Subject: Patrol robot for halls and lobbies

Hello,

We run security for exhibition halls and office lobbies. At night we need a self-driving patrol robot that looks all round, speaks to people, samples the air for harmful gas and reports by mobile network. For disinfection rounds it must also carry our self-contained 10 kg unit on its roof. We expect to take 20 robots a year.

It shares lifts and doors with people, so please stay within 1,000 mm long, 950 mm wide, 1,150 mm high and 120 kg. It must turn round in a 1.3 m corridor and move straight sideways out of a niche. The floors are polished stone and carpet, with sills and cable covers up to 20 mm high and ramps up to 1:8. Between halls it sometimes crosses a yard in light rain. We want at least 4 km/h and four hours of patrol per charge. The cameras should sit at least 850 mm above the floor.

Visitors will be around it. It has to stop before it touches anyone, with stop functions assessed to ISO 13849-1. People will also lean on it, so reckon with 200 N sideways at the highest point. One guard must be able to push a dead robot out of the way, and our technicians should be able to change a wheel or the battery without stripping the body.

The build cost should stay below EUR 45,000 each. At this volume we can't pay for much tooling. Our builder has the usual workshop for machining, sheet metal and welding, and regular suppliers for castings, mouldings, composites, printed plastics, rubber, gears, coating, wiring and circuit boards.

Could you send us a layout and your reasoning?

Regards,
Head of Technical Services

---

**What the floor does to the robot**

My mass budget is 87 kg. Counting rocker, bumpers, safety edges and scanners I reach about 99 kg, so I size everything for 109 kg with the payload: 109 × 9.81 / 4 = 267 N a wheel. A 1:8 ramp asks 109 × 9.81 × 0.124 = 133 N, or 3.3 N·m at each 200 mm wheel.

The hard case is a 20 mm sill at full speed. I reckon with 2 kN up and 1.5 kN back on each wheel, an estimate still to be tested. From rest, a wheel needs about 267 N × 60 mm = 16 N·m to climb the sill.

**Moving sideways over sills**

Skid steering can't move sideways. Mecanum wheels can, but a 200 mm one has rollers some 40 mm thick. Moving sideways, a 20 mm sill meets such a roller at the height of its own axis and stops it. So I use four plain wheels, each steered and driven. They stand 560 mm apart lengthwise and 640 mm across. On the spot, the skirt's corners sweep a circle of about 1.1 m.

Each wheel must turn by 90°. A drive shaft from the chassis would need bevel gears through the kingpin, so the motor goes into the hub. That leaves the kingpin hollow for the wires. The motor gives 7 N·m rated and 18 N·m peak. At 120 rpm the robot runs 1.26 m/s. A spring-applied 6.5 N·m brake sits inside the motor.

**Fork and kingpin**

Two milled aluminium legs, 72 × 10 mm, hold the axle on both sides. They are rebated onto a crown, so a ledge rather than a screw takes the wheel's load. The crown hangs on a crossed roller bearing. The sill tilts this bearing with 1.5 kN × 135 mm = 200 N·m, and it bears 730.

The kingpin's axis passes through the middle of the tyre's contact, so rolling forces don't steer the wheel and no steering brake is needed. Even if the whole load rubbed at the tyre's edge, turning on the spot would take 267 N × 0.8 × 25 mm = 5.3 N·m. A 60 W gearmotor with 20:1, followed by 18 and 72 teeth, gives 13 N·m and 225°/s. A pin in the gear case ends the travel at 100° each way.

**Four wheels on an uneven floor**

With one wheel on a sill, a rigid frame would lift another, and with it a quarter of the braking. Springs would let the nose dive. The safety scanners look out only 72 mm above the floor, and 1° of dive lowers their plane by 31 mm at 1.8 m.

So the front wheels stand on a rocker that swings 2° each way to rubber buffers. This allows 640 × tan 2° = 22 mm between its wheels. The rocker is welded from 50 × 30 × 2 mm S355 tube and turns on two bushed pivots 130 mm apart. I estimate up to 195 MPa beside a pivot boss at the sill, against a yield of 355; the weld's fatigue is to be worked out, and both are to be tested.

The frame is a ladder of 30 × 30 × 2 mm S355 tube. Tubes are sawn, welded in a jig and drilled afterwards, so distortion doesn't move the holes. The 12 kg battery hangs between the rails, which keeps the weight low.

**A body with one forming tool**

A moulded shell would need large tools for 20 bodies a year. The cost aim decides for flat facets: a spine and two side pods of 2 mm aluminium, laser cut, folded and welded. Only the skirt is formed, in ABS on a single tool. It has to be flexible, because a touch bends it about 3 mm onto a safety edge. Its screws pass through sleeves with 1.5 mm of play all round, so it can grow with heat.

Small housings such as speaker boxes, mast head and tail panel are sintered in PA12, which needs no tool. Fork, crown and gear case are milled rather than cast for the same reason. Wheel covers, rims and axles are turned.

A 65 mm tube carries the cameras 856 mm above the floor. It stands on a 5 mm roof plate, which also takes the payload.

**Stopping before the touch**

Four bought safety scanners hang behind the bumpers, one on each side. The stop delay of 130 ms costs 165 mm. The brakes give 4 × 6.5 / 0.1 = 260 N, so the laden robot needs another 330 mm on the level and 680 mm down 1:8. With 250 mm for toes and tolerance that makes 1.1 m on the ramp. At full speed the field is set to 1.3 m, and to 1.8 m on slopes steeper than 1:12, within the scanner's 2 m.

Each flank has a red stop button, as a single one would be out of reach from the other side. The two are wired in series. A scanner, a safety edge or a red button trips one safety relay. It opens two contactors in series, both safe-torque-off lines of the wheel drivers and the supply of the brakes. The drives' software has no part in it.

**Power and wires**

The pack holds 25.6 V × 50 Ah = 1,280 Wh, or 5.1 hours at the average of 250 W. A small backup battery opens the brakes while a button in the tail is held.

Each wheel's lead runs through the hollow axle, loops to the crown, rises through the kingpin and twists in the free length above it. Its plugs don't pass these bores, so they are fitted on the bench after threading. A split grommet in an open slot then takes the finished lead.

Against rain there are lip seals at wheels and kingpins, gaskets under roof plate, head lid and speaker boxes, and drains in the deck. The chassis stays open underneath, and fans blow cooling air in through filters under the tail.

**Building and servicing**

The four wheel modules are built on the bench. Rear modules, front axle and battery tray go in from below; deck, electrics, skirt, shelf, spine and roof plate come from above. The pods slide on from the sides, and the battery is plugged in last.

On stands under the jack pads, a rear module comes out with four screws, the battery tray with four, and the front axle with two pivot bolts and their sleeves once the battery is out. The pods must come off to reach the wheels' plugs, at four screws each.

**Check against the brief**

- Size: met. 880 mm long (limit 1,000) and 898 mm high (1,150); 836 mm wide, or 840 mm with the wheels crosswise (950).
- Mass, 120 kg: met on estimate, with 87 kg budgeted and about 99 kg counted; to be weighed.
- Corridor and sideways travel: met for room, with a 1.1 m circle, but turning in 1.3 m is missed: it brings the corners within about 100 mm of the walls, inside even the 200 mm scan field for creeping, so there it would stop itself. Turning needs its own field, short of the walls yet safe for toes, and a matching speed, to be worked out and tested. A crosswise tyre clears its arch by about 18 mm, or 9 mm with the rocker on its buffer.
- Sills: the rocker's 22 mm covers one wheel on 20 mm, but with two diagonal wheels up, a third lifts. Climbing from rest uses 16 of 18 N·m and needs grip; to be tested.
- Ramp 1:8: met, 3.3 N·m against 7 driving and 6.5 holding. At its foot the scan plane cuts the slope 72 / 0.125 = 576 mm on, inside the field that full speed needs, so the robot must creep there.
- Speed: met, 4.5 km/h against 4. Patrol time: met by calculation, 5.1 hours against 4 with a new pack, but 4.1 at 80 % capacity; the 250 W is to be measured.
- Payload of 10 kg: met for weight only, 99 + 10 = 109 kg as sized. The unit gets about 200 × 220 mm between mast and lidar, and its foot must share the hatch screws. Above 57 mm of height it hides the lidar's view to the rear, and above about 260 mm that of the front camera. Does your unit fit there?
- Camera height: met, 856 mm against 850, with 6 mm for tyre squash and wear.
- Stop before touch: met by calculation for feet on the level and on a steady ramp, but missed when creeping at 0.1 m/s, where 13 + 2 + 250 = 265 mm needs a longer field than 200; to be tested just past a ramp's crest, where the longer field comes only once the drives hold back; missed for a hand or bag held out above the 72 mm scan plane, which isn't seen. The ISO 13849-1 assessment is still to be done, and must cover the choice of scan fields, which rests on the control board. On the level the full-speed field is 1.3 m, as 950 mm would do for 1:12 only: 1.3 m covers the 1.1 m for 1:8, or 1.27 m with brakes a tenth weak, before the drives feel the slope. Each side needs a safety-rated sensor for the space above the scan plane, up to the mast head; its delay, relay inputs and cost are to be worked out.
- 200 N at the top: about 10 MPa in the mast tube, which yields at about 240. Glued plugs, printed head, roof plate and tipping are to be tested: toward nose or tail, 200 × 0.898 = 180 N·m stands against 87 × 9.81 × 0.28 = 239 N·m, and pushed sideways the body first rocks up to 2° onto a rocker buffer. On a 1:8 ramp the 0.28 m shrinks by an eighth of the centre of gravity's height, still to be worked out. A mast 110 mm taller would make it 202 N·m against the same 239, which is too little in hand. The air sampler's post is kept as low, or it would stand in the rear camera's view.
- Looking round, speech, gas, mobile network: cameras, speakers, four-gas module and LTE router are drawn; their reach is to be tested, and the driving software isn't shown. Which gases matter?
- Light rain: to be tested; I claim no IP number.
- Pushing a dead robot: missed in part. The brakes open, but the wheels stay as steered: if it dies turning on the spot, at 41°, it can't be pushed straight. The steering needs a release, to be worked out; the force is to be tested.
- Battery change: met, from below with the whole body on. Wheel change: missed in part. Skirt and spine stay on, but a rear wheel needs one pod off for its plugs, and a front wheel needs both pods, the battery and the whole front axle out. Each wheel's lead needs a sealed plug at the fork, so the wheel alone comes out; space and reach to the leg screws are to be worked out.
- Cost, EUR 45,000: not shown; parts, labour and the missing items are to be costed before release. Folded facets, one forming tool, sintered housings and sawn tube serve it.

Not acceptable as they are: the wheel arches have no contact edge and need one clear of the tyre, with its profile, fixing and relay input still to be worked out; the scanners watch a single low plane, hence the upper sensors.

Still open: mast, post, radio antenna and speaker boxes shade parts of the lidar's view to the rear, the mast alone about 10°. Unless the cameras prove to cover these gaps, the tail needs a sensor of its own.

Upper sensors, arch edges and fork plugs aren't in the model that follows, and without them, the steering release and the fields for turning and creeping I won't release it.

design.py (build123d, millimetres) builds the pieces and their assembly, and ends with product, the parts list, where each made piece names the folder of its shop programs. Its other words: bodies: what moves as one, the first standing still; joins: how the copies of a body hold; joints: a tree, each at 0 in the pose drawn; stops: copies that meet at the end of a range; couples: gears, screws, belts and cables; rolls: how it runs on the floor; order: each copy with the way it comes from, and how far; show: about six seconds of the product at work; along: threaded on before the wire is fixed; bends: pressed aside as the other moves; carries: the load of its use; yearly: how many are made in a year; spec: the ratings, loads, sizes and flows of such a product; drives: what moves each axis; tools: tool points with their payload; harnesses: wires and cables with their ends, holds and runs, cut to length. Part 1 of 4:

FILE: design.py
"""Patrol robot: four steered hub-motor wheels under a formed skirt, a faceted body of a spine and two pods, lidar and camera mast."""
import math

from build123d import *


CUT = Mode.SUBTRACT
MIDDLE = [(0, 0)]
SIDES = (1, -1)  # left, right
CORNERS = [(1, 1), (-1, 1), (-1, -1), (1, -1)]
CORNER_NAMES = ["front left", "rear left", "rear right", "front right"]
PITCH = {3: 0.5, 4: 0.7, 5: 0.8, 6: 1, 10: 1.5}
CLEAR = {3: 3.4, 4: 4.5, 5: 5.5, 6: 6.6, 10: 11}
CLINCH = {4: (5.4, 7.9), 5: (6.4, 8.7)}  # shank, body
INSERT_LENGTH = {3: 6, 4: 8, 5: 10}
LEAD_IN = 0.5


def ring(d, count, start=0, centre=(0, 0)):
    """Evenly spaced points on a circle."""
    turns = [math.radians(start + 360 * k / count) for k in range(count)]
    return [(centre[0] + d / 2 * math.cos(a), centre[1] + d / 2 * math.sin(a)) for a in turns]


def four(x, y, centre=(0, 0)):
    """The corners of a rectangle, from its half sizes."""
    return [(centre[0] + sx * x, centre[1] + sy * y) for sx, sy in CORNERS]


def grid(dx, dy, nx, ny, centre=(0, 0)):
    return [(centre[0] + dx * (i - (nx - 1) / 2), centre[1] + dy * (j - (ny - 1) / 2)) for i in range(nx) for j in range(ny)]


def shifted(points, by):
    return [(x + by[0], y + by[1]) for x, y in points]


# ---- Axes
WHEELBASE, TRACK = 560, 640
TYRE_D, TYRE_W = 200, 50
AXLE_Z = TYRE_D / 2
STEER_RANGE, ROCKER_RANGE = 100, 2  # each way to a stop; the rocker lets one wheel stand 22 mm above or below the others

# ---- Wheel, along its axle from the tyre's middle, + outboard; turned pieces are steps of (diameter, from, to)
BEARING_BORE, BEARING_D, BEARING_W = 25, 47, 12  # 6005-2RS, C4
SEAT, OUTER_SEAT = 25.01, 46.97  # k6; P7 for light alloy, tight until the hub is 53 K warmer, and it gains 46 K at its rating
SLIP_SEAT = 24.98  # g6: the outer bearing's inner ring stands still under its load and is clamped by the axle bolt, so its cover slides on by hand
NUT_PITCH, NUT_H = 1.5, 9  # KMK 5 locknut, M25 x 1.5
KEY_W, KEY_H, KEY_L, KEY_DEPTH, KEYWAY_RISE = 8, 7, 10, 4, 3.3  # DIN 6885 B
HUB_HALF, FORK_HALF = 24, 41
SPACER_D, SPACER_BORE, SPACER_W = 30, 25.1, 5
SEAL_D, SEAL_W = 40, 4
CARRIER_FACE, CARRIER_FLOOR, CARRIER_BORE = -10, 0, 30
AXLE_END, AXLE_TIP, AXLE_THREAD_END, AXLE_FLATS = -61, 44.5, -49, 17.9
AXLE = [(25, AXLE_END, -36), (SEAT, -36, -HUB_HALF), (32, -HUB_HALF, CARRIER_FACE), (30.04, CARRIER_FACE, 2), (29.5, 2, HUB_HALF), (SLIP_SEAT, HUB_HALF, AXLE_TIP)]
AXLE_BORE, AXLE_BORE_DEPTH, AXLE_TAP_DEPTH = 12, 50, 18
WINDOW_W, WINDOW_L, WINDOW_Z = 8, 12, -17
AXLE_KEY_Z = (CARRIER_FACE + CARRIER_FLOOR) / 2
STATOR_D, STATOR_BORE, STACK_HALF = 125, 84, 12
CARRIER = [(83.96, CARRIER_FACE, STACK_HALF), (88, STACK_HALF, 15)], [(CARRIER_BORE, CARRIER_FACE, CARRIER_FLOOR), (76, CARRIER_FLOOR, 15)]
BRAKE_D, BRAKE_HOLES, BRAKE_LEAD, BRAKE_LEAD_D = 75, four(25, 14), (0, -29), 8
BRAKE_L, BRAKE_BORE, DISC_D, DISC_Z, DISC_TOP, BRAKE_GAP = 18, 42, 66, 13, 16, 0.2  # the brake's maker sets the gap
DISC_FLATS, DISC_FLOAT = 35, 0.5
ENCODER_R, ENCODER_TAP_DEPTH = 31, 8
ENCODER_HOLES = [(9, ENCODER_R), (-9, ENCODER_R)]
RIM_D, RIM_BORE, RIM_HALF, RIM_TAP_DEPTH = 156, 140, TYRE_W / 2, 10
RIM = [(RIM_D, -RIM_HALF, RIM_HALF)], [(RIM_BORE, -RIM_HALF, -16), (137, -16, -STACK_HALF), (RIM_BORE, -STACK_HALF, RIM_HALF)]
TYRE_BORE = 152  # stretched over the rim, where it holds about three times the peak torque
COVER_FACE = 29
COVER = [(139.95, 22, RIM_HALF), (166, RIM_HALF, COVER_FACE), (68, COVER_FACE, 40)], [(132, 22, HUB_HALF), (OUTER_SEAT, HUB_HALF, 36), (SEAL_D, 36, 40)]
COVER_HOLES = ring(148, 6)  # both covers are bedded on the rim in flange sealant
DISC_PINS, DISC_PIN_D, DISC_PIN_DEPTH = ring(58, 2), 5, 9
HUB_FLANGE_Z, HUB_FLATS, HUB_PIN_HOLE, HUB_HOLES, HUB_TAP_DEPTH = 21, DISC_FLATS - 0.2, 5.1, ring(58, 2, 90), 9
BRAKE_HUB = [(33.4, 2.5, 3.5), (34.6, 7, 8), (40, 12.5, HUB_FLANGE_Z), (68, HUB_FLANGE_Z, HUB_HALF)], [(30.5, 2.5, 23), (42, 23, HUB_HALF)]
ROTOR_PIN_D, ROTOR_PIN_L, ROTOR_KEYWAY = 4, 8, 2

# ---- Fork, about its kingpin, +y outboard
LEG_W, LEG_T, LEG_TAPER_Z, LEG_FOOT_Z, LEG_FOOT_W = 72, 10, 96, 72, 30
CROWN_Z, CROWN_TOP, REBATE = 206, 220, 2
CROWN_MID = (CROWN_Z + CROWN_TOP) / 2
LEG_HOLES, LEG_TAP_DEPTH = [(28, CROWN_MID), (-28, CROWN_MID)], 14
LEG_POCKET = (25.2, 18, 4, 4)  # takes the axle's flats: length, width, depth, corner radius
CROWN_BORE, CROWN_FLOOR, CROWN_DRAIN, CROWN_DUCT, LEG_NOTCH = 34, 208, 3, 9, 16

# ---- Steering module, about its kingpin, +x and +y inboard
PLATE_Z, PLATE_T = 222, 8
PLATE_TOP = PLATE_Z + PLATE_T
RING_BORE, RING_D, RING_Z, RING_TOP = 35, 95, 228, 243  # crossed roller bearing RU66: it bears 730 N m of tilt, and a 20 mm sill at full speed gives 200
INNER_SHOULDER, OUTER_SHOULDER, INNER_RING_HOLES, OUTER_RING_HOLES = 58, 74, ring(45, 8, 22.5), ring(83, 8, 22.5)
SINK_D, SINK = 8, 4.4  # for an M4 cap head
KINGPIN = [(33.97, 218, CROWN_TOP), (INNER_SHOULDER, CROWN_TOP, RING_Z), (34.96, RING_Z, 231)], [(30, 218, 231)]
CASE_ROOF, CASE_TOP = 257, 265
GEAR_MODULE, GEAR_TEETH, PINION_TEETH, BACKLASH = 1.5, 72, 18, 0.08
GEAR_CENTRES = GEAR_MODULE * (GEAR_TEETH + PINION_TEETH) / 2
GEAR_FOOT, GEAR_Z, GEAR_TOP, GEAR_BORE, GEAR_NECK, GEAR_SINK = 241, 245, 255, 25, SPACER_D, 6  # the neck runs in a lip seal 30 x 40 x 4, as the wheel's spacers do
GEAR = ([(34.96, GEAR_FOOT, RING_TOP), (INNER_SHOULDER, RING_TOP, GEAR_Z), (GEAR_MODULE * (GEAR_TEETH + 2), GEAR_Z, GEAR_TOP), (GEAR_NECK, GEAR_TOP, CASE_TOP)],
        [(GEAR_BORE, GEAR_FOOT, CASE_TOP)])
STOP_PIN_R, STOP_PIN_D, STOP_PIN_L, STOP_SLOT_W, STOP_SLOT_DEPTH = 41.5, 8, 16, 9, 7  # a pin in the case's roof runs in a slot of the gear
STOP_PIN_AT, STOP_SLOT_ARC = (-STOP_PIN_R, 0), STEER_RANGE - math.degrees((STOP_SLOT_W - STOP_PIN_D) / 2 / STOP_PIN_R)
PINION_Z, PINION_TEETH_Z, PINION_TOP, PINION_HUB, PINION_BORE, SET_SCREW_Z = 236, 244, 256, 22, 12, 240
PINION = [(PINION_HUB, PINION_Z, PINION_TEETH_Z), (GEAR_MODULE * (PINION_TEETH + 2), PINION_TEETH_Z, PINION_TOP)]
PINION_KEY_W, PINION_KEY_L, PINION_KEY_DEPTH, PINION_KEYWAY_RISE, PINION_KEY_Z = 4, 14, 2.5, 1.8, 247
CASE_R, CASE_END_R, CASE_GEAR_ROOM, CASE_PINION_ROOM, CASE_KINGPIN_HOLE = 64, 40, 116, 54, GEAR_NECK + 0.5
CASE_HOLES, CASE_SINK_D, CASE_SINK = [(52, 42), (91, 23.5), (91, -23.5), (52, -42)], 10, 2.5
CASE_DOWELS, DOWEL_D, DOWEL_L, DOWEL_SLIP = [(68, 35), (68, -35)], 4, 12, 4.05
GEARBOX_D, GEARBOX_PILOT, GEARBOX_SQUARE, GEARBOX_FLANGE = 52, 38.1, 47.14, 8  # NEMA 23 face
GEARBOX_HOLES, GEARBOX_TAP_DEPTH = ring(GEARBOX_SQUARE * math.sqrt(2), 4, 0, (GEAR_CENTRES, 0)), 10
FRAME_INSET, PLATE_REACH, PLATE_HOLE_D = 130, 145, 7
PLATE_HOLES = [(FRAME_INSET, 5), (FRAME_INSET, 85), (85, FRAME_INSET), (5, FRAME_INSET)]
CASE_TURN = Rot(0, 0, 45)
PLATE_CASE_HOLES, PLATE_DOWELS = ([tuple((CASE_TURN * Pos(*p)).position)[:2] for p in points] for points in (CASE_HOLES, CASE_DOWELS))

# ---- Frame, deck and battery
TUBE, TUBE_WALL, TUBE_R, RIVET_NUT_D = 30, 2, 4, 9
FRAME_POST_L = 17  # posts under the frame take the rear modules, posts on it the skirt
FRAME_Z = PLATE_TOP + FRAME_POST_L
FRAME_TOP = FRAME_Z + TUBE
RAIL_Y, CROSS_X, END_X = TRACK / 2 - FRAME_INSET, WHEELBASE / 2 - FRAME_INSET, 396
RAIL_L, CROSS_L, OUTRIGGER_L, KEEL_L = 2 * END_X + TUBE, 2 * RAIL_Y - TUBE, 185, END_X - CROSS_X - TUBE
OUTRIGGER_Y = RAIL_Y + (TUBE + OUTRIGGER_L) / 2
HANGER_L, HANGER_WALL, HANGER_Y, BUMPER_L, END_BUMPER_L = 105, 1.5, 374, 2 * CROSS_X + TUBE, 540  # a bumper behind each wall of the skirt takes knocks
HANGERS = [*four(CROSS_X, HANGER_Y), *four(END_X, CROSS_X)]
EDGE_DEPTH, EDGE_H, EDGE_LEAD_Y = 20, 22, 70  # a touch bends the skirt 3 mm onto the safety edge of that bumper
# A safety scanner hangs upside down behind each bumper and looks out under the hem, across both wheel tracks and corners of its side
SCANNER_W, SCANNER_BODY, SCANNER_H, SCAN_DROP, SCAN_Z, SCANNER_SOCKET_Z = 60, 48, 85, 63, 72, -18
LUG_T, LUG_REACH, SCANNER_HOLES = 3, SCANNER_W / 2 + 5, four(22, 24)
JACK_PAD, JACK_EYE = (70, 50, 5), 20
FOOT_Y, TRAY_X = 154, 80
RAIL_NUTS, RAIL_UNDER_NUTS, CROSS_NUTS = [0, 280, -280], [TRAY_X, -TRAY_X], [FOOT_Y, -FOOT_Y]
DECK_T = 3
DECK_TOP = FRAME_TOP + DECK_T
BAY = [(288, 205), (130, 205), (130, 349)]  # a quarter of the cross that lies open under the body; beside it the skirt's top roofs the wheel wells
BAY_R, BAY_SEAL_W, BAY_SEAL_H = 10, 12, 17  # the seal on the deck's rim is squeezed to 14 by the skirt
DECK_DRAINS, DECK_DRAIN_D = [*four(281, 120), *four(125, 338)], 8  # rain that gets under the body leaves the bay at whichever end lies low
GUARD_GROMMETS = [(270, 160), (-100, 280), (-270, -160), (100, -280)]
DECK_HOLES, SPINE_HOLES, TRAY_HOLES = [(x, s * RAIL_Y) for s in SIDES for x in RAIL_NUTS], four(CROSS_X, FOOT_Y), four(TRAY_X, RAIL_Y)
BATTERY, TRAY_Z, TRAY_T = (215, 330, 172), 92, 3
BATTERY_Z = TRAY_Z + TRAY_T
BATTERY_PORTS, BATTERY_PORT_Z = (0, -30), 206  # power in and out, data
PAD = (190, 30, 15)  # squeezed to 10 between battery and deck

# ---- Rocker: a ladder that carries both front modules and swings on two pivots under the frame's middle line
ROCKER_H = 50
ROCKER_Z, ROCKER_L, ROCKER_PIVOTS = PLATE_Z - ROCKER_H / 2, TRACK + TUBE, (CROSS_X, WHEELBASE / 2)
ARM_L, ARM_X = FRAME_INSET, CROSS_X + (TUBE + FRAME_INSET) / 2
BEAM_NUTS = [s * (TRACK / 2 - y) for s in SIDES for _, y in PLATE_HOLES[:2]]
ARM_NUTS = [WHEELBASE / 2 - x - ARM_X for x, _ in PLATE_HOLES[2:]]
BOSS_HOLE, BOSS_HALF, BUSH_BORE, BUSH_D = 21, 17.8, 14, 16
PIVOT_BOSS = [(BOSS_HOLE - 0.1, -BOSS_HALF, BOSS_HALF)], [(BUSH_D, -BOSS_HALF, BOSS_HALF)]
CLEVIS_T, CLEVIS_W, CLEVIS_HALF, CLEVIS_HOLE, CLEVIS_EYE, CLEVIS_NOSE, CLEVIS_DROP = 5, 60, 25, 8.5, 20, 16, FRAME_Z - ROCKER_Z  # 12.4 wider than boss and bushes
# Each sleeve is bolted against one cheek, and its head slides in the other's eye. The rear pivot floats 6.2 each way, and the front one locates the axle with 0.4 of play
FLOATING_HALF, LOCATING_HALF, SLEEVE_L, SLEEVE_BORE = CLEVIS_HALF, 19, 56, 8.2
PIVOT_SLEEVE, LOCATING_SLEEVE = (([(BUSH_BORE - 0.06, 0, 2 * half), (CLEVIS_EYE - 0.06, 2 * half, SLEEVE_L)], [(SLEEVE_BORE, 0, SLEEVE_L)]) for half in (FLOATING_HALF, LOCATING_HALF))
GUSSET_L, GUSSET_H, GUSSET_TOE = 60, 37, 8  # leads the axle's thrust from the front clevis into the keel
BUFFER, BUFFER_Y = (22, 60, 6.4), 275

# ---- Electrics on deck and shelf
BOARD_T, STANDOFF_D, STANDOFF_L = 1.6, 4.2, 12
BOARD_Z = FRAME_TOP + STANDOFF_L
POWER_BOARD, POWER_BOARD_AT, POWER_BOARD_HOLES = (180, 150), (0, 0), [*four(84, 69), *four(84, 38), *four(20, 50)]
SOCKET_PEGS = grid(16, 0, 2, 1, (14, -22.1))  # of the Mega-Fit charging socket
TERMINAL_X, TERMINAL_PITCH = -80, 16
TERMINALS = grid(0, TERMINAL_PITCH, 1, 4, (TERMINAL_X, 0))
COMB_L, COMB_H, COMB_WALL, COMB_FOOT, COMB_HOLES = 20, 18, 2.4, 2, POWER_BOARD_HOLES[5:7]
CONTROL_BOARD, CONTROL_BOARD_AT, CONTROL_BOARD_HOLES = (100, 80), (205, 0), four(45, 35)
CONTACTORS_AT, CONTACTOR_HOLES, CONTACTOR_H = [(-240, -80), (-178, -80)], [(0, 33), (0, -33)], 58
FUSE_AT, FUSE_HOLES, FUSE_H = (-240, 75), [(0, 22), (0, -22)], 18
BACKUP, BACKUP_AT, BACKUP_HOLES, BACKUP_PORT = (80, 45, 35), (170, 78), [(47, 0), (-47, 0)], (-30, -10)
STUDS = [(-15, 0), (15, 0)]
RELAY_AT, RELAY_W, RELAY_H, DIN_RAIL_L, DIN_RAIL_HOLES = (-160, 72), 45, 114, 80, [(32, 0), (-32, 0)]
RELAY_PORTS = {"stop": ((-11, -38), 4), "reset": ((-11, 0), 2), "inputs": ((11, 22), 12), "contacts": ((11, -26), 10), "fields": ((-11, 28), 9)}  # place, pins
END_BRACKET_W = 5.2  # one on each side holds the relay along its rail
DECK_GROMMETS = [(-215, y) for y in BATTERY_PORTS]
DRIVER_Y, DRIVER_HOLES, DRIVER_H, FOOT_T = 290, four(69, 38), 32, 3
DRIVER_MOTOR_PORT, DRIVER_ENCODER_PORT, DRIVER_SUPPLY_PORT = (48, 22), (24, 22), (0, -22)
BRACKET_HALF, BRACKET_W, BRACKET_TOP, UPRIGHT_W, GROMMET_Z, GROMMET_SLOT = 125, 110, 394, 40, 380, 8
GROMMET_Y = DRIVER_Y + (BRACKET_W - UPRIGHT_W) / 2
GROMMET_HOLE, BIG_GROMMET_HOLE = 12, 20
SHELF_T, SHELF_POST_L, SHELF_POST_Y = 3, 140, 108
SHELF_POSTS = [(x, s * SHELF_POST_Y) for x in (-100, 100, 240) for s in SIDES]
SHELF_Z = DECK_TOP + SHELF_POST_L
SHELF_TOP = SHELF_Z + SHELF_T
COMPUTER, COMPUTER_AT, COMPUTER_HOLES, PORT_H = (130, 190, 55), (10, 0), four(50, 50), 18  # VESA 100
ROUTER, ROUTER_AT, ROUTER_HOLES = (60, 70, 30), (222, 60), [(0, 25), (0, -25)]
IMU, IMU_AT, IMU_HOLES = (40, 46, 26), (212, -60), [(0, 16), (0, -16)]

# ---- Skirt
SKIRT_X, SKIRT_Y, FACET_X, FACET_Y, SKIRT_CORNER_R = 440, 418, 358, 312, 35
SKIRT_Z, SKIRT_WALL, SKIRT_EDGE_R = 80, 3.2, 18
SKIRT_CEILING, SKIRT_SHEET = FRAME_TOP + FRAME_POST_L, 5  # the body clears a top that keeps the sheet's whole thickness
SKIRT_TOP = SKIRT_CEILING + SKIRT_WALL
SKIRT_DRAFT = 3  # walls lean in
ARCH_Z, ARCH_FOOT_X, ARCH_TOP_X, ARCH_END = 178, 172, 205, 30
# Steering motor and wheel lead pass the skirt's top through a rubber sheet, whose slit lip presses on the gearbox and follows the rocker
WELL_LEAD_R, WELL_MOTOR_R, WELL_LAP, WELL_LEAD_HOLE, WELL_LIP, WELL_SLIT = 10, 36, 14, 12, GEARBOX_D - 2, 1.5
SKIRT_POSTS, SKIRT_HOLE_D = [*four(CROSS_X, 365), *four(END_X, RAIL_Y)], 12
WASHER_T = 1.6  # the skirt floats under washers that are drawn down on sleeves
GRILLE, GRILLE_D = grid(16, 16, 9, 4, (0, 213)), 7

# ---- Body
SHEET = 2
BODY_Z, ROOF, BODY_Y, ROOF_Y, SHOULDER_Z, TAPER_X = 300, 585, 380, 342, 544, -298
SILL_X, TAIL_X, TAIL_Z, BROW_X, NOSE_X, NOSE_TOP, NOSE_Z = 290, -418, 448, 288, 388, 505, 440
PROFILE = [(-SILL_X, BODY_Z), (TAIL_X, TAIL_Z), (TAIL_X, ROOF), (BROW_X, ROOF), (NOSE_X, NOSE_TOP), (NOSE_X, NOSE_Z), (SILL_X, BODY_Z)]
SPINE_Y, SEAM_W = 137, 10
POD_Y = SPINE_Y + SEAM_W
GASKET_T = 15  # squeezed to the seam's width
ARCH_TOP, RIB_FOOT_Z = 548, 340
CEILING = ROOF - SHEET
STAYS = [(x, z) for x in (-278, 227) for z in (417, 526)]
ROOF_SCREWS, FLANK_SCREWS = [(246, 279), *[(x, 326) for x in (201, 44, -77)]], [(243, z) for z in (335, 417, 526)]  # they blank the threads for signs and accessories
STAY_D, STAY_L, STAY_TAP_DEPTH = 16, BODY_Y - SHEET - SPINE_Y, 16
TOMMY_D, TOMMY_AT = 5, [(0, 40)]  # a pin through this hole holds a stay or post while its screws are turned
NOSE_MID = 473
LAMP_Y, COLLAR_D, COLLAR_L, LAMP_D = 272, 76, 33, 58
BEZEL, BEZEL_HOLES, BEZEL_NECK = (140, 46, 10), [(61, 0), (-61, 0)], (100, 33)
DEPTH_CAMERA, DEPTH_CAMERA_HOLES, DEPTH_CAMERA_BACK = (90, 25, 25), [(22.5, 0), (-22.5, 0)], -22
STOP_AT, STOP_HEAD, STOP_TRAVEL = (-145, 483), 40, 4
PANEL_HOLE = 22.3  # IEC 60947-5-1
TAIL_WELL, TAIL_PANEL_Z, TAIL_PANEL_HOLES = (196, 60, 23), 494, four(108, 22)
ISOLATOR_Y, CHARGE_Y, RESET_Y, RELEASE_Y = 62, 10, -30, -70
FAN_Y, FAN_HOLES = 60, four(35.75, 35.75)  # 80 mm fans
FILTER_FLANGE, FILTER_D, FILTER_MAT = 3, 78, (2, 8)
TAIL_LAMP_AT, TAIL_LENS, LENS_T = (-342, 284), (124, 88, 16), 3

# ---- Roof fittings
HATCH_REAR, HATCH_FRONT, HATCH_Y, HATCH_T = -240, 100, 114, 5
RUBBER_T, RUBBER_SEAM = 2, 1.6  # flat gaskets, as cut and as screwed down
HATCH_Z = ROOF + RUBBER_SEAM
HATCH_TOP = HATCH_Z + HATCH_T
HATCH_AT = (-75, 0)
HATCH_HOLES = grid(150, 206, 3, 2, HATCH_AT)
DOUBLER_T = 3  # under the roof, where mast and post stand
DOUBLER_Z = CEILING - DOUBLER_T
MAST_X, MAST_D, MAST_WALL = -164, 65, 2
HEAD_Z, HEAD_W, HEAD_R, HEAD_H, LID_T, LENS_D = 824, 130, 20, 60, 4, 18
HEAD_RIM = HEAD_H - RUBBER_SEAM
PLUG_COLLAR = 4
MAST_L = HEAD_Z - HATCH_TOP - 2 * PLUG_COLLAR
MAST_PLUG, MAST_HOLES = ([(MAST_D, 0, PLUG_COLLAR), (60.7, PLUG_COLLAR, 30)], [(32, 0, 30)]), ring(46, 4, 45)
MAST_TAP_DEPTH, LID_HOLES, CAMERA = 14, four(51, 51), (32, 32, 18)
CAMERA_Z, LID_BOSS = 32, 22
PANE_D, PANE_T = 22, 1.5
SPEAKER_BOX, SPEAKER_BOX_AT, SPEAKER_SHOULDER = (132, 146, 84), (-178, 224), 36
SPEAKER_BOX_HOLES, SPEAKER_OPENING, SPEAKER_W = four(56, 63), (96, 80), 52
PRINT_WALL = 3
RADIO, RADIO_AT = (82, 44, 82), (-150, 90)
PLINTH_X, PLINTH_D, PLINTH_H = 180, 184, 45
LIDAR_X, LIDAR_D, LIDAR_H = 218, 103, 72
LIDAR_PINS = ring(88.9, 2, 90)  # lidar foot with a central 1/4-20 thread
PLINTH_HOLES, LIDAR_GROMMET_X = ring(166, 4, 45), 120
POST_AT, POST_D, POST_H = (-383, -107), 55, 140
POST_WALL, POST_END, POST_FOOT_H, POST_HOLES = 2.5, 4, 24, ring(36, 3)
POST_VENTS, POST_VENT_D = [(0, z) for z in (22.5, 90, 100, 110)], 5  # a drain and three air inlets in the post's back
INTAKE_D, INTAKE_BORE, INTAKE_SOCKET, INTAKE_END = 6, 4, 12, 7  # a tube draws air from under the closed cap, above the inlets
SAMPLER_W, SAMPLER_H, SAMPLER_Z, SAMPLER_HOLES = 56, 40, 575, [(12, -16), (-12, -16)]
SAMPLER_WALL_HOLES = shifted(SAMPLER_HOLES, (POST_AT[0], SAMPLER_Z))
EXHAUST_D, EXHAUST_AT = 9, (POST_AT[1], TAIL_PANEL_Z - SAMPLER_Z + SAMPLER_H / 2)  # the sampled air leaves through the tail


# ---------------------------------------------------------------- features
def rod(d, z0, z1, at=MIDDLE, plane=Plane.XY, mode=Mode.ADD):
    with BuildSketch(plane.offset(z0)) as section:
        with Locations(*at):
            Circle(d / 2)
    extrude(section.sketch, z1 - z0, dir=plane.z_dir, mode=mode)


def holes(d, z0, z1, at=MIDDLE, plane=Plane.XY):
    rod(d, z0, z1, at, plane, CUT)


def block(length, width, z0, z1, at=MIDDLE, r=0, plane=Plane.XY, mode=Mode.ADD):
    with BuildSketch(plane.offset(z0)) as section:
        with Locations(*at):
            RectangleRounded(length, width, r) if r else Rectangle(length, width)
    extrude(section.sketch, z1 - z0, dir=plane.z_dir, mode=mode)


def pocket(length, width, z0, z1, at=MIDDLE, r=0, plane=Plane.XY):
    block(length, width, z0, z1, at, r, plane, CUT)


def prism(points, z0, z1, r=0, plane=Plane.XY, mode=Mode.ADD):
    with BuildSketch(plane.offset(z0)) as section:
        Polygon(*points, align=None)
        if r:
            fillet(section.vertices(), r)
    extrude(section.sketch, z1 - z0, dir=plane.z_dir, mode=mode)


def hexagon(across_flats, z0, z1, mode=Mode.ADD):
    prism(ring(across_flats / math.cos(math.pi / 6), 6), z0, z1, mode=mode)


def revolved(points, mode=Mode.ADD):
    with BuildSketch(Plane.XZ) as half:
        Polygon(*points, align=None)
    revolve(half.sketch, Axis.Z, mode=mode)


def drilled(d, depth, plane, at=MIDDLE):
    """Blind holes into a face, ending in a 118 degree point."""
    point = d / 2 / math.tan(math.radians(59))
    holes(d, -depth, 0, at, plane)
    with Locations(*[plane.location * Pos(x, y, -depth - point / 2) for x, y in at]):
        Cone(0, d / 2, point, mode=CUT)


def tap_drill(d, depth):
    """Diameter and depth of the hole under a blind thread."""
    return d - PITCH[d], depth + 3 * PITCH[d]


def tapped(d, depth, plane, at=MIDDLE):
    drilled(*tap_drill(d, depth), plane, at)
    holes(d, -depth, 0, at, plane)


def top(z):
    return Plane.XY.offset(z)


def underside(z):
    return Plane((0, 0, z), (1, 0, 0), (0, 0, -1))


def stepped(steps, inside=False):
    """The (radius, z) line of a stepped shaft or bore, with a lead-in on each corner that stands out. A cone joins two steps that lie apart."""
    way, line = -1 if inside else 1, []
    for k, (d, z0, z1) in enumerate(steps):
        for z, neighbour, ahead in ((z0, k - 1, 1), (z1, k + 1, -1)):
            rise = way * (d - steps[neighbour][0]) / 2 * (z in steps[neighbour][1:]) if 0 <= neighbour < len(steps) else LEAD_IN
            c = min(rise, LEAD_IN)
            line += [(d / 2 - way * c, z), (d / 2, z + ahead * c)][::ahead] if c > 0.1 else [(d / 2, z)]
    return [p for k, p in enumerate(line) if k == 0 or math.dist(p, line[k - 1]) > 1e-6]


def turned(outside, bore=None, mode=Mode.ADD):
    inner = stepped(bore, True) if bore else [(0, outside[0][1]), (0, outside[-1][2])]
    revolved(stepped(outside) + inner[::-1], mode)


def keyseat(shaft_d, z, width, length, depth):
    """A closed keyseat on the +x side of a shaft."""
    with BuildSketch(Plane.YZ.offset(shaft_d / 2 - depth)) as seat:
        with Locations((0, z)):
            SlotOverall(length, width, rotation=90)
    extrude(seat.sketch, depth + 1, mode=CUT)


def involute_teeth(teeth, z0, z1):
    """A spur gear of 20 degrees, one tooth on +x."""
    pitch_r = GEAR_MODULE * teeth / 2
    base, root, tip = pitch_r * math.cos(math.radians(20)), pitch_r - 1.25 * GEAR_MODULE, pitch_r + GEAR_MODULE
    unrolled = lambda r: math.tan(math.acos(base / r)) - math.acos(base / r)
    half = lambda r: (math.pi * GEAR_MODULE / 2 - BACKLASH) / (2 * pitch_r) + unrolled(pitch_r) - unrolled(max(r, base))
    spot = lambda r, side: (r * math.cos(half(r)), side * r * math.sin(half(r)))
    foot = max(base, root - 0.1)
    with BuildSketch(mode=Mode.PRIVATE) as tooth:
        with BuildLine():
            for side in SIDES:
                ThreePointArc(*[spot(r, side) for r in (foot, (foot + tip) / 2, tip)])
            Polyline(spot(foot, 1), spot(root - 0.5, 1), spot(root - 0.5, -1), spot(foot, -1))
            Line(spot(tip, -1), spot(tip, 1))
        make_face()
    with BuildSketch(top(z0)) as outline:
        Circle(root)
        with PolarLocations(0, teeth):
            add(tooth.sketch)
    extrude(outline.sketch, z1 - z0, dir=(0, 0, 1))


def bend(plane, a, b, angle, t):
    """A bend of inner radius t on the edge a to b of a sheet that lies to its right. Gives the flange's plane: origin mid-edge, y outward."""
    a, b = plane.from_local_coords(a), plane.from_local_coords(b)
    along, middle = (b - a).normalized(), (a + b) / 2
    axis = Axis(middle + plane.z_dir * (2 * t if angle > 0 else -t), along * math.copysign(1, angle))
    with BuildSketch(Plane(middle + plane.z_dir * t / 2, along, plane.z_dir.cross(along))) as edge:
        Rectangle((b - a).length, t)
    revolve(edge.sketch, axis, abs(angle))
    swung = lambda v: v.rotate(Axis((0, 0, 0), along), angle)
    return Plane(axis.position + swung(middle - axis.position), along, swung(plane.z_dir))


def flange(plane, a, b, angle, t, length):
    face = bend(plane, a, b, angle, t)
    block(math.dist(a, b), length, 0, t, [(0, length / 2)], plane=face)
    return face


def inset(line, by):
    """An open line moved to its right."""
    ways = [(Vector(b) - Vector(a)).normalized() for a, b in zip(line, line[1:])]
    rights = [Vector(w.Y, -w.X) for w in ways]
    moves = [(p + q) / (1 + p.dot(q)) for p, q in zip(rights[:1] + rights, rights + rights[-1:])]
    return [(x + by * m.X, y + by * m.Y) for (x, y), m in zip(line, moves)]


def folded_band(line, y0, y1):
    """Body sheet folded along a side line, from y0 to y1."""
    inner = inset(line, SHEET)
    with BuildSketch(Plane.XZ.offset(-y0)) as section:
        Polygon(*inner, *line[::-1], align=None)
        for corners, radius in ((line[1:-1], 2 * SHEET), (inner[1:-1], SHEET)):
            fillet([v for v in section.vertices() if any(math.dist((v.X, v.Y), c) < 0.01 for c in corners)], radius)
    extrude(section.sketch, y1 - y0, dir=(0, 1, 0))


def tail_z(x):
    return BODY_Z + (TAIL_Z - BODY_Z) * (x + SILL_X) / (TAIL_X + SILL_X)


def facet(k):
    """The outer face of the body's k-th side line: origin in its middle, x to the robot's left, z outward."""
    (x0, z0), (x1, z1) = PROFILE[k:k + 2]
    return Plane(((x0 + x1) / 2, 0, (z0 + z1) / 2), (0, 1, 0), (z0 - z1, 0, x1 - x0))


def seen_on(plane, *points):
    return [tuple(plane.to_local_coords(Vector(p)))[:2] for p in points]


TAIL_SLOPE, CHIN = facet(0), facet(5)
TAIL = Plane((TAIL_X, 0, TAIL_PANEL_Z), (0, 1, 0), (-1, 0, 0))
NOSE = Plane((NOSE_X, 0, NOSE_MID), (0, 1, 0), (1, 0, 0))


# ---------------------------------------------------------------- wheel
def make_axle():
    with BuildPart() as axle:
        turned(AXLE)
        drilled(AXLE_BORE, AXLE_BORE_DEPTH, underside(AXLE_END))
        tapped(10, AXLE_TAP_DEPTH, top(AXLE_TIP))
        with BuildSketch(Plane.XZ):  # the wires' window into the hub
            with Locations((0, WINDOW_Z)):
                SlotOverall(WINDOW_L, WINDOW_W, rotation=90)
        extrude(amount=20, both=True, mode=CUT)
        keyseat(CARRIER_BORE, AXLE_KEY_Z, KEY_W, KEY_L + KEY_W, KEY_DEPTH)
        pocket(30, 10, FORK_HALF - LEAD_IN, AXLE_TIP, [(0, s * (AXLE_FLATS / 2 + 5)) for s in SIDES])
    return axle.part


def make_stator_carrier():
    with BuildPart() as carrier:
        turned(*CARRIER)
        pocket(2 * KEYWAY_RISE, KEY_W, CARRIER_FACE, CARRIER_FLOOR, [(CARRIER_BORE / 2, 0)])
        holes(CLEAR[3], CARRIER_FACE, CARRIER_FLOOR, BRAKE_HOLES)
        holes(BRAKE_LEAD_D, CARRIER_FACE, CARRIER_FLOOR, [BRAKE_LEAD])
        tapped(3, ENCODER_TAP_DEPTH, underside(CARRIER_FACE), [(x, -y) for x, y in ENCODER_HOLES])
    return carrier.part


RIM_PIN_FACES = [Plane((0, s * RIM_D / 2, 0), (1, 0, 0), (0, s, 0)) for s in SIDES]


def make_rim():
    with BuildPart() as rim:
        turned(*RIM)
        for face in (top(RIM_HALF), underside(-RIM_HALF)):
            tapped(4, RIM_TAP_DEPTH, face, COVER_HOLES)
        for face in RIM_PIN_FACES:  # two pins drive the rim from the rotor's keyways
            holes(ROTOR_PIN_D, -ROTOR_PIN_L - 1, 0, plane=face)
    return rim.part


def make_wheel_cover():
    with BuildPart() as cover:
        turned(*COVER)
        holes(CLEAR[4], RIM_HALF, COVER_FACE, COVER_HOLES)
        drilled(DISC_PIN_D - 0.2, DISC_PIN_DEPTH + 1, underside(HUB_HALF), DISC_PINS)
        holes(DISC_PIN_D, HUB_HALF, HUB_HALF + DISC_PIN_DEPTH, DISC_PINS)
        tapped(4, HUB_TAP_DEPTH, underside(HUB_HALF), HUB_HOLES)
    return cover.part


def make_brake_hub():
    with BuildPart() as hub:
        hexagon(HUB_FLATS, 0, HUB_FLANGE_Z)
        rod(BRAKE_D, HUB_FLANGE_Z, HUB_HALF)
        turned(*BRAKE_HUB, Mode.INTERSECT)
        holes(HUB_PIN_HOLE, HUB_FLANGE_Z, HUB_HALF, DISC_PINS)
        holes(CLEAR[4], HUB_FLANGE_Z, HUB_HALF, HUB_HOLES)
    return hub.part


def make_spacer():
    with BuildPart() as spacer:
        turned([(SPACER_D, 0, SPACER_W)], [(SPACER_BORE, 0, SPACER_W)])
    return spacer.part


# ---------------------------------------------------------------- fork and steering
def leg_blank():
    """A fork leg lying on its inner face; y is the height above the floor."""
    with BuildSketch() as outline:
        half = [(LEG_FOOT_W / 2, LEG_FOOT_Z), (LEG_W / 2, LEG_TAPER_Z), (LEG_W / 2, CROWN_TOP)]
        Polygon(*half, *[(-x, y) for x, y in half[::-1]], align=None)
        fillet(outline.vertices().filter_by(lambda v: v.Y < CROWN_Z), 22)
    extrude(outline.sketch, LEG_T)
    pocket(LEG_W, CROWN_TOP - CROWN_Z, 0, REBATE, [(0, CROWN_MID)])
    holes(CLEAR[6], 0, LEG_T, LEG_HOLES)


def make_outer_leg():
    length, width, depth, radius = LEG_POCKET
    with BuildPart() as leg:
        leg_blank()
        pocket(length, width, 0, depth, [(0, AXLE_Z)], radius)
        holes(CLEAR[10], 0, LEG_T, [(0, AXLE_Z)])
    return leg.part


def make_inner_leg():
    with BuildPart() as leg:
        leg_blank()
        holes(SPACER_BORE, 0, LEG_T, [(0, AXLE_Z)])
        holes(LEG_NOTCH, 0, LEG_T, [(0, CROWN_MID)])
        pocket(LEG_NOTCH, LEG_NOTCH, 0, LEG_T, [(0, CROWN_MID + LEG_NOTCH / 2)])
    return leg.part


CROWN_EDGES = [Plane((0, s * (FORK_HALF + REBATE), 0), (-s, 0, 0), (0, s, 0)) for s in SIDES]


def make_crown():
    with BuildPart() as crown:
        block(LEG_W, 2 * (FORK_HALF + REBATE), CROWN_Z, CROWN_TOP)
        holes(CROWN_BORE, CROWN_FLOOR, CROWN_TOP)
        holes(CROWN_DRAIN, CROWN_Z, CROWN_FLOOR)
        holes(CLEAR[4], CROWN_Z, CROWN_TOP, INNER_RING_HOLES)
        holes(SINK_D, CROWN_Z, CROWN_Z + SINK, INNER_RING_HOLES)
        for edge in CROWN_EDGES:
            tapped(6, LEG_TAP_DEPTH, edge, LEG_HOLES)
        holes(CROWN_DUCT, -FORK_HALF, 0, [(0, CROWN_MID)], CROWN_EDGES[1])
    return crown.part


def make_kingpin():
    with BuildPart() as kingpin:
        turned(*KINGPIN)
        holes(CLEAR[4], CROWN_TOP, RING_Z, INNER_RING_HOLES)
    return kingpin.part


def make_steering_gear():
    with BuildPart() as gear:
        involute_teeth(GEAR_TEETH, GEAR_Z, GEAR_TOP)
        rod(INNER_SHOULDER + 1, GEAR_FOOT, CASE_TOP)
        turned(*GEAR, Mode.INTERSECT)
        holes(CLEAR[4], RING_TOP, GEAR_TOP, INNER_RING_HOLES)
        holes(SINK_D, GEAR_TOP - GEAR_SINK, GEAR_TOP, INNER_RING_HOLES)
        with BuildSketch(top(GEAR_TOP)):
            with BuildLine(mode=Mode.PRIVATE) as track:
                CenterArc((0, 0), STOP_PIN_R, 180 - STOP_SLOT_ARC, 2 * STOP_SLOT_ARC)
            SlotArc(track.wire(), STOP_SLOT_W)
        extrude(amount=STOP_SLOT_DEPTH, dir=(0, 0, -1), mode=CUT)
    return gear.part


def make_pinion():
    with BuildPart() as pinion:
        involute_teeth(PINION_TEETH, PINION_TEETH_Z, PINION_TOP)
        rod(PINION_HUB + 1, PINION_Z, PINION_TEETH_Z)
        turned(PINION, [(PINION_BORE, PINION_Z, PINION_TOP)], Mode.INTERSECT)
        pocket(2 * PINION_KEYWAY_RISE, PINION_KEY_W, PINION_Z, PINION_TOP, [(PINION_BORE / 2, 0)])
        holes(4, 0, PINION_HUB, [(0, SET_SCREW_Z)], Plane.XZ)
    return pinion.part


def pear(kingpin_r, motor_r, z0, z1, plane=Plane.XY, mode=Mode.ADD):
    """Two arcs, about kingpin and steering motor, and their tangents."""
    lean = (kingpin_r - motor_r) / GEAR_CENTRES
    flank = [(x + r * lean, r * math.sqrt(1 - lean ** 2)) for x, r in ((GEAR_CENTRES, motor_r), (0, kingpin_r))]
    with BuildSketch(plane.offset(z0)) as outline:
        with BuildLine():
            for s in SIDES:
                Line(*[(x, s * y) for x, y in flank])
            for (x, y), tip in zip(flank, (GEAR_CENTRES + motor_r, -kingpin_r)):
                ThreePointArc((x, y), (tip, 0), (x, -y))
        make_face()
    extrude(outline.sketch, z1 - z0, dir=plane.z_dir, mode=mode)


def make_gear_case():
    motor = [(GEAR_CENTRES, 0)]
    with BuildPart() as case:
        pear(CASE_R, CASE_END_R, PLATE_TOP, CASE_TOP)
        holes(CASE_GEAR_ROOM, PLATE_TOP, CASE_ROOF)
        holes(CASE_PINION_ROOM, PLATE_TOP, CASE_ROOF, motor)
        holes(CASE_KINGPIN_HOLE, CASE_ROOF, CASE_TOP)
        holes(SEAL_D, CASE_TOP - SEAL_W, CASE_TOP)
        chamfer(case.edges(Select.LAST).filter_by(GeomType.CIRCLE).sort_by(Axis.Z)[-1], LEAD_IN)
        holes(GEARBOX_PILOT, CASE_ROOF, CASE_TOP, motor)
        tapped(5, GEARBOX_TAP_DEPTH, top(CASE_TOP), GEARBOX_HOLES)
        holes(CLEAR[5], PLATE_TOP, CASE_TOP, CASE_HOLES)
        holes(CASE_SINK_D, CASE_TOP - CASE_SINK, CASE_TOP, CASE_HOLES)
        holes(STOP_PIN_D, CASE_ROOF, CASE_TOP, [STOP_PIN_AT])
        drilled(DOWEL_D - 0.2, DOWEL_L / 2 + 2, underside(PLATE_TOP), CASE_DOWELS)
        holes(DOWEL_SLIP, PLATE_TOP, PLATE_TOP + DOWEL_L / 2 + 1, CASE_DOWELS)
    return case.part


def make_module_plate():
    edge = -TUBE / 2
    touch = math.atan2(edge, PLATE_REACH) - math.acos(CASE_R / math.hypot(edge, PLATE_REACH))
    x, y = CASE_R * math.cos(touch), CASE_R * math.sin(touch)
    with BuildPart() as plate:
        with BuildSketch(top(PLATE_Z)):
            with BuildLine():
                FilletPolyline((x, y), (PLATE_REACH, edge), (PLATE_REACH, PLATE_REACH), (edge, PLATE_REACH), (y, x), radius=10)
                ThreePointArc((y, x), ring(2 * CASE_R, 1, 225)[0], (x, y))
            make_face()
        extrude(amount=PLATE_T)
        for d, at in ((OUTER_SHOULDER, MIDDLE), (4, OUTER_RING_HOLES), (PLATE_HOLE_D, PLATE_HOLES), (5, PLATE_CASE_HOLES), (DOWEL_D, PLATE_DOWELS)):
            holes(d, PLATE_Z, PLATE_TOP, at)
        holes(RING_D, RING_Z, PLATE_TOP)
    return plate.part


# ---------------------------------------------------------------- frame and deck
def frame_tube(length, above=(), below=(), pivoted=False, height=TUBE, wall=TUBE_WALL):
    with BuildPart() as tube:
        block(TUBE, height, -length / 2, length / 2, r=TUBE_R, plane=Plane.YZ)
        pocket(TUBE - 2 * wall, height - 2 * wall, -length / 2, length / 2, r=TUBE_R - wall, plane=Plane.YZ)
        if above:
            holes(RIVET_NUT_D, 0, height, [(x, 0) for x in above])
        if below:
            holes(RIVET_NUT_D, -height, 0, [(x, 0) for x in below])
        if pivoted:
            holes(BOSS_HOLE, -TUBE, TUBE, plane=Plane.XZ)
    return tube.part


def make_rail():
    return frame_tube(RAIL_L, RAIL_NUTS, RAIL_UNDER_NUTS)


def make_cross_tube():
    return frame_tube(CROSS_L, CROSS_NUTS)


def make_outrigger():
    return frame_tube(OUTRIGGER_L)


def make_end_tube():
    return frame_tube(CROSS_L)


def make_keel():
    return frame_tube(KEEL_L)


def make_hanger():
    return frame_tube(HANGER_L, wall=HANGER_WALL)


def make_bumper():
    return frame_tube(BUMPER_L)


def make_end_bumper():
    return frame_tube(END_BUMPER_L)


def make_jack_pad():
    """Takes a jack or stand under a hanger; its eye takes a lashing or towing hook."""
    length, width, thickness = JACK_PAD
    with BuildPart() as pad:
        block(length, width, 0, thickness, [((TUBE - length) / 2, 0)], 10)
        holes(JACK_EYE, 0, thickness, [(TUBE / 2 + JACK_EYE - length, 0)])
    return pad.part


def make_sensor_lug():
    with BuildPart() as lug:
        block(LUG_REACH + SCANNER_W / 2, SCANNER_W, 0, LUG_T, [((LUG_REACH - SCANNER_W / 2) / 2, 0)])
        fillet(lug.edges().filter_by(Axis.Z).group_by(Axis.X)[0], 5)
        holes(32, 0, LUG_T)
        holes(CLEAR[3], 0, LUG_T, SCANNER_HOLES)
    return lug.part


def make_rocker_beam():
    return frame_tube(ROCKER_L, BEAM_NUTS, pivoted=True, height=ROCKER_H)


def make_rocker_arm():
    return frame_tube(ARM_L, ARM_NUTS, height=ROCKER_H)


def make_rocker_tie():
    return frame_tube(CROSS_L, pivoted=True, height=ROCKER_H)


def make_pivot_boss():
    with BuildPart() as boss:
        turned(*PIVOT_BOSS)
    return boss.part


def make_pivot_sleeve():
    with BuildPart() as sleeve:
        turned(*PIVOT_SLEEVE)
    return sleeve.part


def make_locating_sleeve():
    with BuildPart() as sleeve:
        turned(*LOCATING_SLEEVE)
    return sleeve.part


def make_clevis():
    """Lying on its back; the sleeve comes in through the eye on +x once the axle is in place, and the rocker's bushes turn on it."""
    x, y = CLEVIS_HALF - CLEVIS_T, CLEVIS_W / 2
    with BuildPart() as clevis:
        block(2 * x, 2 * y, 0, CLEVIS_T)
        for s in SIDES:
            flange(Plane.XY, (s * x, s * y), (s * x, -s * y), 90, CLEVIS_T, CLEVIS_DROP + CLEVIS_NOSE - 2 * CLEVIS_T)
        fillet(clevis.edges().filter_by(Axis.X).group_by(Axis.Z)[-1], 20)
        holes(CLEVIS_HOLE, -TUBE, 0, [(0, CLEVIS_DROP)], Plane.YZ)
        holes(CLEVIS_EYE, 0, TUBE, [(0, CLEVIS_DROP)], Plane.YZ)
    return clevis.part


def make_gusset():
    with BuildPart() as gusset:
        prism([(0, 0), (-GUSSET_L, 0), (-GUSSET_L, -GUSSET_TOE), (-GUSSET_TOE, -GUSSET_H), (0, -GUSSET_H)], 0, CLEVIS_T)
    return gusset.part

def make_skirt_post():
    with BuildPart() as post:
        turned([(STAY_D, 0, FRAME_POST_L)])
        holes(6, 0, FRAME_POST_L)
    return post.part


def pillar(length):
    with BuildPart() as bar:
        turned([(STAY_D, 0, length)])
        for end in (top(length), underside(0)):
            tapped(6, STAY_TAP_DEPTH, end)
        holes(TOMMY_D, -STAY_D, STAY_D, TOMMY_AT, Plane.XZ)
    return bar.part


def make_shelf_post():
    return pillar(SHELF_POST_L)


def make_pod_stay():
    return pillar(STAY_L)


STANDOFFS = shifted(POWER_BOARD_HOLES, POWER_BOARD_AT) + shifted(CONTROL_BOARD_HOLES, CONTROL_BOARD_AT)
DRIVER_NUTS = [p for s in SIDES for p in shifted(DRIVER_HOLES, (0, s * DRIVER_Y))]
SWITCHGEAR_NUTS = [p for at in CONTACTORS_AT for p in shifted(CONTACTOR_HOLES, at)] + shifted(FUSE_HOLES, FUSE_AT) + shifted(BACKUP_HOLES, BACKUP_AT)
DIN_RAIL_NUTS = shifted(DIN_RAIL_HOLES, RELAY_AT)


def bay_outline(margin=0):
    return [(sx * (x + margin), sy * (y + margin)) for sx, sy in CORNERS for x, y in BAY[::sx * sy]]


def make_deck():
    with BuildPart() as deck:
        prism(bay_outline(BAY_SEAL_W), 0, DECK_T, r=BAY_R)
        holes(BIG_GROMMET_HOLE, 0, DECK_T, GUARD_GROMMETS)
        holes(DECK_DRAIN_D, 0, DECK_T, DECK_DRAINS)
        holes(CLEAR[6], 0, DECK_T, DECK_HOLES + SPINE_HOLES + SHELF_POSTS)
        holes(STANDOFF_D, 0, DECK_T, STANDOFFS)
        holes(CLINCH[4][0], 0, DECK_T, DRIVER_NUTS + SWITCHGEAR_NUTS + DIN_RAIL_NUTS)
        for d, at in zip((BIG_GROMMET_HOLE, GROMMET_HOLE), DECK_GROMMETS):
            holes(d, 0, DECK_T, [at])
    return deck.part


def make_battery_tray():
    t = TRAY_T
    x, y = BATTERY[0] / 2 + 1 - t, BATTERY[1] / 2 + 1 - t
    relief = 5
    with BuildPart() as tray:
        block(2 * x, 2 * (y - relief), 0, t)
        block(2 * (x - relief), 2 * y, 0, t)
        for s in SIDES:
            flange(Plane.XY, (s * x, s * (y - relief)), (s * x, -s * (y - relief)), 90, t, 24)
            wall = flange(Plane.XY, (-s * (x - relief), s * y), (s * (x - relief), s * y), 90, t, FRAME_Z - TRAY_Z - 4 * t)
            rim = FRAME_Z - TRAY_Z - 4 * t
            flange(wall, (relief - x, rim), (x - relief, rim), -90, t, 44)
            pocket(2 * x - 80, rim - 50, 0, t, [(0, rim / 2)], 20, wall)
        holes(CLEAR[6] + 0.4, 100, 200, TRAY_HOLES)
        holes(8, 0, t, four(70, 120))  # drains
    return tray.part


def make_battery_pad():
    with BuildPart() as pad:
        block(*PAD[:2], 0, PAD[2], r=6)
    return pad.part


def make_cable_bracket():
    x, y, eye = BRACKET_HALF - 2 * SHEET, BRACKET_W / 2, GROMMET_Y - DRIVER_Y
    with BuildPart() as bracket:
        block(2 * x, 2 * y, 0, SHEET)
        for s in SIDES:
            flange(Plane.XY, *[(s * x, y), (s * x, y - UPRIGHT_W)][::s], 90, SHEET, BRACKET_TOP - DECK_TOP - 2 * SHEET)
        holes(CLEAR[4], 0, SHEET, DRIVER_HOLES)
        holes(BIG_GROMMET_HOLE + 8, 0, SHEET, shifted(GUARD_GROMMETS[1:2], (0, -DRIVER_Y)))
        holes(GROMMET_HOLE, -BRACKET_HALF, BRACKET_HALF, [(eye, GROMMET_Z - DECK_TOP)], Plane.YZ)
        pocket(GROMMET_SLOT, 2 * (BRACKET_TOP - GROMMET_Z), -BRACKET_HALF, BRACKET_HALF, [(eye, BRACKET_TOP - DECK_TOP)], plane=Plane.YZ)
        fillet(bracket.edges().filter_by(Axis.X).group_by(Axis.Z)[-1], 4)
    return bracket.part


SHELF_UNIT_HOLES = shifted(COMPUTER_HOLES, COMPUTER_AT) + shifted(ROUTER_HOLES, ROUTER_AT) + shifted(IMU_HOLES, IMU_AT)


def make_shelf():
    with BuildPart() as shelf:
        block(370, 244, 0, SHELF_T, [(72, 0)], 10)
        holes(CLEAR[6], 0, SHELF_T, SHELF_POSTS)
        holes(CLEAR[4], 0, SHELF_T, SHELF_UNIT_HOLES)
        holes(12, 0, SHELF_T, shifted(TERMINALS, POWER_BOARD_AT))  # a driver reaches the battery terminals from the hatch
    return shelf.part


def bare_board(size, mounting, pegs=()):
    with BuildPart() as board:
        block(*size, 0, BOARD_T)
        holes(3.2, 0, BOARD_T, mounting)
        if pegs:
            holes(3, 0, BOARD_T, pegs)
    return board.part


def make_power_board():
    return bare_board(POWER_BOARD, POWER_BOARD_HOLES, SOCKET_PEGS)


def make_terminal_comb():
    """Gives each heavy lug a stall, in which it can neither turn nor meet its neighbour."""
    with BuildPart() as comb:
        block(10, 2 * COMB_HOLES[0][1] + 9, 0, COMB_FOOT, [(COMB_HOLES[0][0], 0)], 3)
        block(COMB_L, len(TERMINALS) * TERMINAL_PITCH + COMB_WALL, 0, COMB_H, [(TERMINAL_X, 0)], 1)
        pocket(COMB_L, TERMINAL_PITCH - COMB_WALL, 0, COMB_H, shifted(TERMINALS, (-COMB_WALL, 0)), 1)
        holes(CLEAR[3], 0, COMB_FOOT, COMB_HOLES)
    return comb.part


def make_control_board():
    return bare_board(CONTROL_BOARD, CONTROL_BOARD_HOLES)


# ---------------------------------------------------------------- skirt
def skirt_lean(z):
    return (z - SKIRT_Z) * math.tan(math.radians(SKIRT_DRAFT))


def skirt_plan(z, wall):
    """The skirt's outline at a height, so far inside its skin."""
    quarter = [(SKIRT_X, 0), (SKIRT_X, FACET_Y), (FACET_X, SKIRT_Y), (0, SKIRT_Y)]
    inward = wall + skirt_lean(z)
    with BuildSketch(top(z)) as plan:
        Polygon(*[(sx * x, sy * y) for sx, sy in CORNERS for x, y in inset(quarter, -inward)[1:3][::sx * sy]], align=None)
        fillet(plan.vertices(), SKIRT_CORNER_R - inward)
    return plan.sketch


def skirt_form(wall, bottom=SKIRT_Z):
    with BuildPart() as form:
        extrude(skirt_plan(bottom, wall), SKIRT_TOP - wall - bottom, dir=(0, 0, 1), taper=SKIRT_DRAFT)
        fillet(form.edges().group_by(Axis.Z)[-1], SKIRT_EDGE_R - wall)
    return form.part


def wheel_arches():
    """Each arch starts on the flank and runs round the corner facet, so that the wheel can swivel."""
    along = (Vector(FACET_X, SKIRT_Y) - Vector(SKIRT_X, FACET_Y)).normalized()
    end, out = Vector(SKIRT_X, FACET_Y) + along * ARCH_END, Vector(along.Y, -along.X) * 25
    with BuildPart() as arches:
        prism([(ARCH_FOOT_X, SKIRT_Y + 20), (ARCH_FOOT_X, SKIRT_Y - 40), end - out, end + out, (SKIRT_X, SKIRT_Y + 20)], SKIRT_Z, ARCH_Z)
        prism([(ARCH_FOOT_X, SKIRT_Z), (ARCH_TOP_X, ARCH_Z), (ARCH_FOOT_X, ARCH_Z)], -2 * SKIRT_Y, 0, plane=Plane.XZ, mode=CUT)
        mirror(about=Plane.YZ)
        mirror(about=Plane.XZ)
    return arches.part


def make_skirt():
    with BuildPart() as skirt:
        add(skirt_form(0))
        add(skirt_form(SKIRT_WALL), mode=CUT)
        add(wheel_arches(), mode=CUT)
        prism(bay_outline(), SKIRT_CEILING - 1, BODY_Z, r=BAY_R, mode=CUT)
        for at in CASES:
            pear(WELL_LEAD_R, WELL_MOTOR_R, SKIRT_CEILING - 1, BODY_Z, Plane(at), CUT)
        holes(SKIRT_HOLE_D, SKIRT_CEILING - 1, BODY_Z, SKIRT_POSTS)
        holes(GRILLE_D, FACET_X, SKIRT_X, GRILLE, Plane.YZ)
    return skirt.part


def make_well_seal():
    with BuildPart() as seal:
        pear(WELL_LEAD_R + WELL_LAP, WELL_MOTOR_R + WELL_LAP, 0, RUBBER_T)
        holes(WELL_LEAD_HOLE, 0, RUBBER_T)
        pocket(GEAR_CENTRES, WELL_SLIT, 0, RUBBER_T, [(GEAR_CENTRES / 2, 0)])
        with BuildSketch(), Locations((GEAR_CENTRES, 0)):
            Circle(WELL_LIP / 2)
            for angle in range(0, 180, 45):
                SlotOverall(2 * WELL_MOTOR_R, WELL_SLIT, rotation=angle)
        extrude(amount=RUBBER_T, mode=CUT)
    return seal.part


# ---------------------------------------------------------------- body
def hatch_openings(z0, z1):
    pocket(270, 184, z0, z1, [HATCH_AT], 20)
    holes(36, z0, z1, [RADIO_AT])


def roof_openings(z0, z1):
    hatch_openings(z0, z1)
    holes(GROMMET_HOLE, z0, z1, [POST_AT])
    holes(CLEAR[4], z0, z1, shifted(POST_HOLES, POST_AT))


def make_roof_doubler():
    rear = TAIL_X + 5
    with BuildPart() as doubler:
        block(HATCH_FRONT - rear, 2 * (SPINE_Y - SHEET), 0, DOUBLER_T, [((HATCH_FRONT + rear) / 2, 0)], 3)
        roof_openings(0, DOUBLER_T)
        holes(CLINCH[5][0], 0, DOUBLER_T, HATCH_HOLES)
        pocket(110, 140, 0, DOUBLER_T, [(-320, 40)], 20)
    return doubler.part


def make_spine_skin():
    with BuildPart() as skin:
        folded_band(PROFILE, -SPINE_Y, SPINE_Y)
        roof_openings(CEILING, ROOF)
        holes(CLEAR[5], CEILING, ROOF, HATCH_HOLES + shifted(PLINTH_HOLES, (PLINTH_X, 0)))
        holes(BIG_GROMMET_HOLE, CEILING, ROOF, [(LIDAR_GROMMET_X, 0)])
        pocket(BEZEL_NECK[0] + 1, BEZEL_NECK[1] + 1, -SHEET, 0, r=4, plane=NOSE)
        holes(CLEAR[3], -SHEET, 0, BEZEL_HOLES, NOSE)
        pocket(*TAIL_WELL[:2], -SHEET, 0, r=8, plane=TAIL)
        holes(CLEAR[4], -SHEET, 0, TAIL_PANEL_HOLES, TAIL)
        holes(EXHAUST_D, -SHEET, 0, [EXHAUST_AT], TAIL)
        for s in SIDES:  # the fans blow filtered air in under the tail; it passes over the computer and leaves under the nose
            holes(CLEAR[4], -SHEET, 0, shifted(FAN_HOLES, (s * FAN_Y, 0)), TAIL_SLOPE)
            for face in (TAIL_SLOPE, CHIN):
                pocket(60, 6, -SHEET, 0, grid(0, 10, 1, 7, (s * FAN_Y, 0)), 2.5, face)
    return skin.part
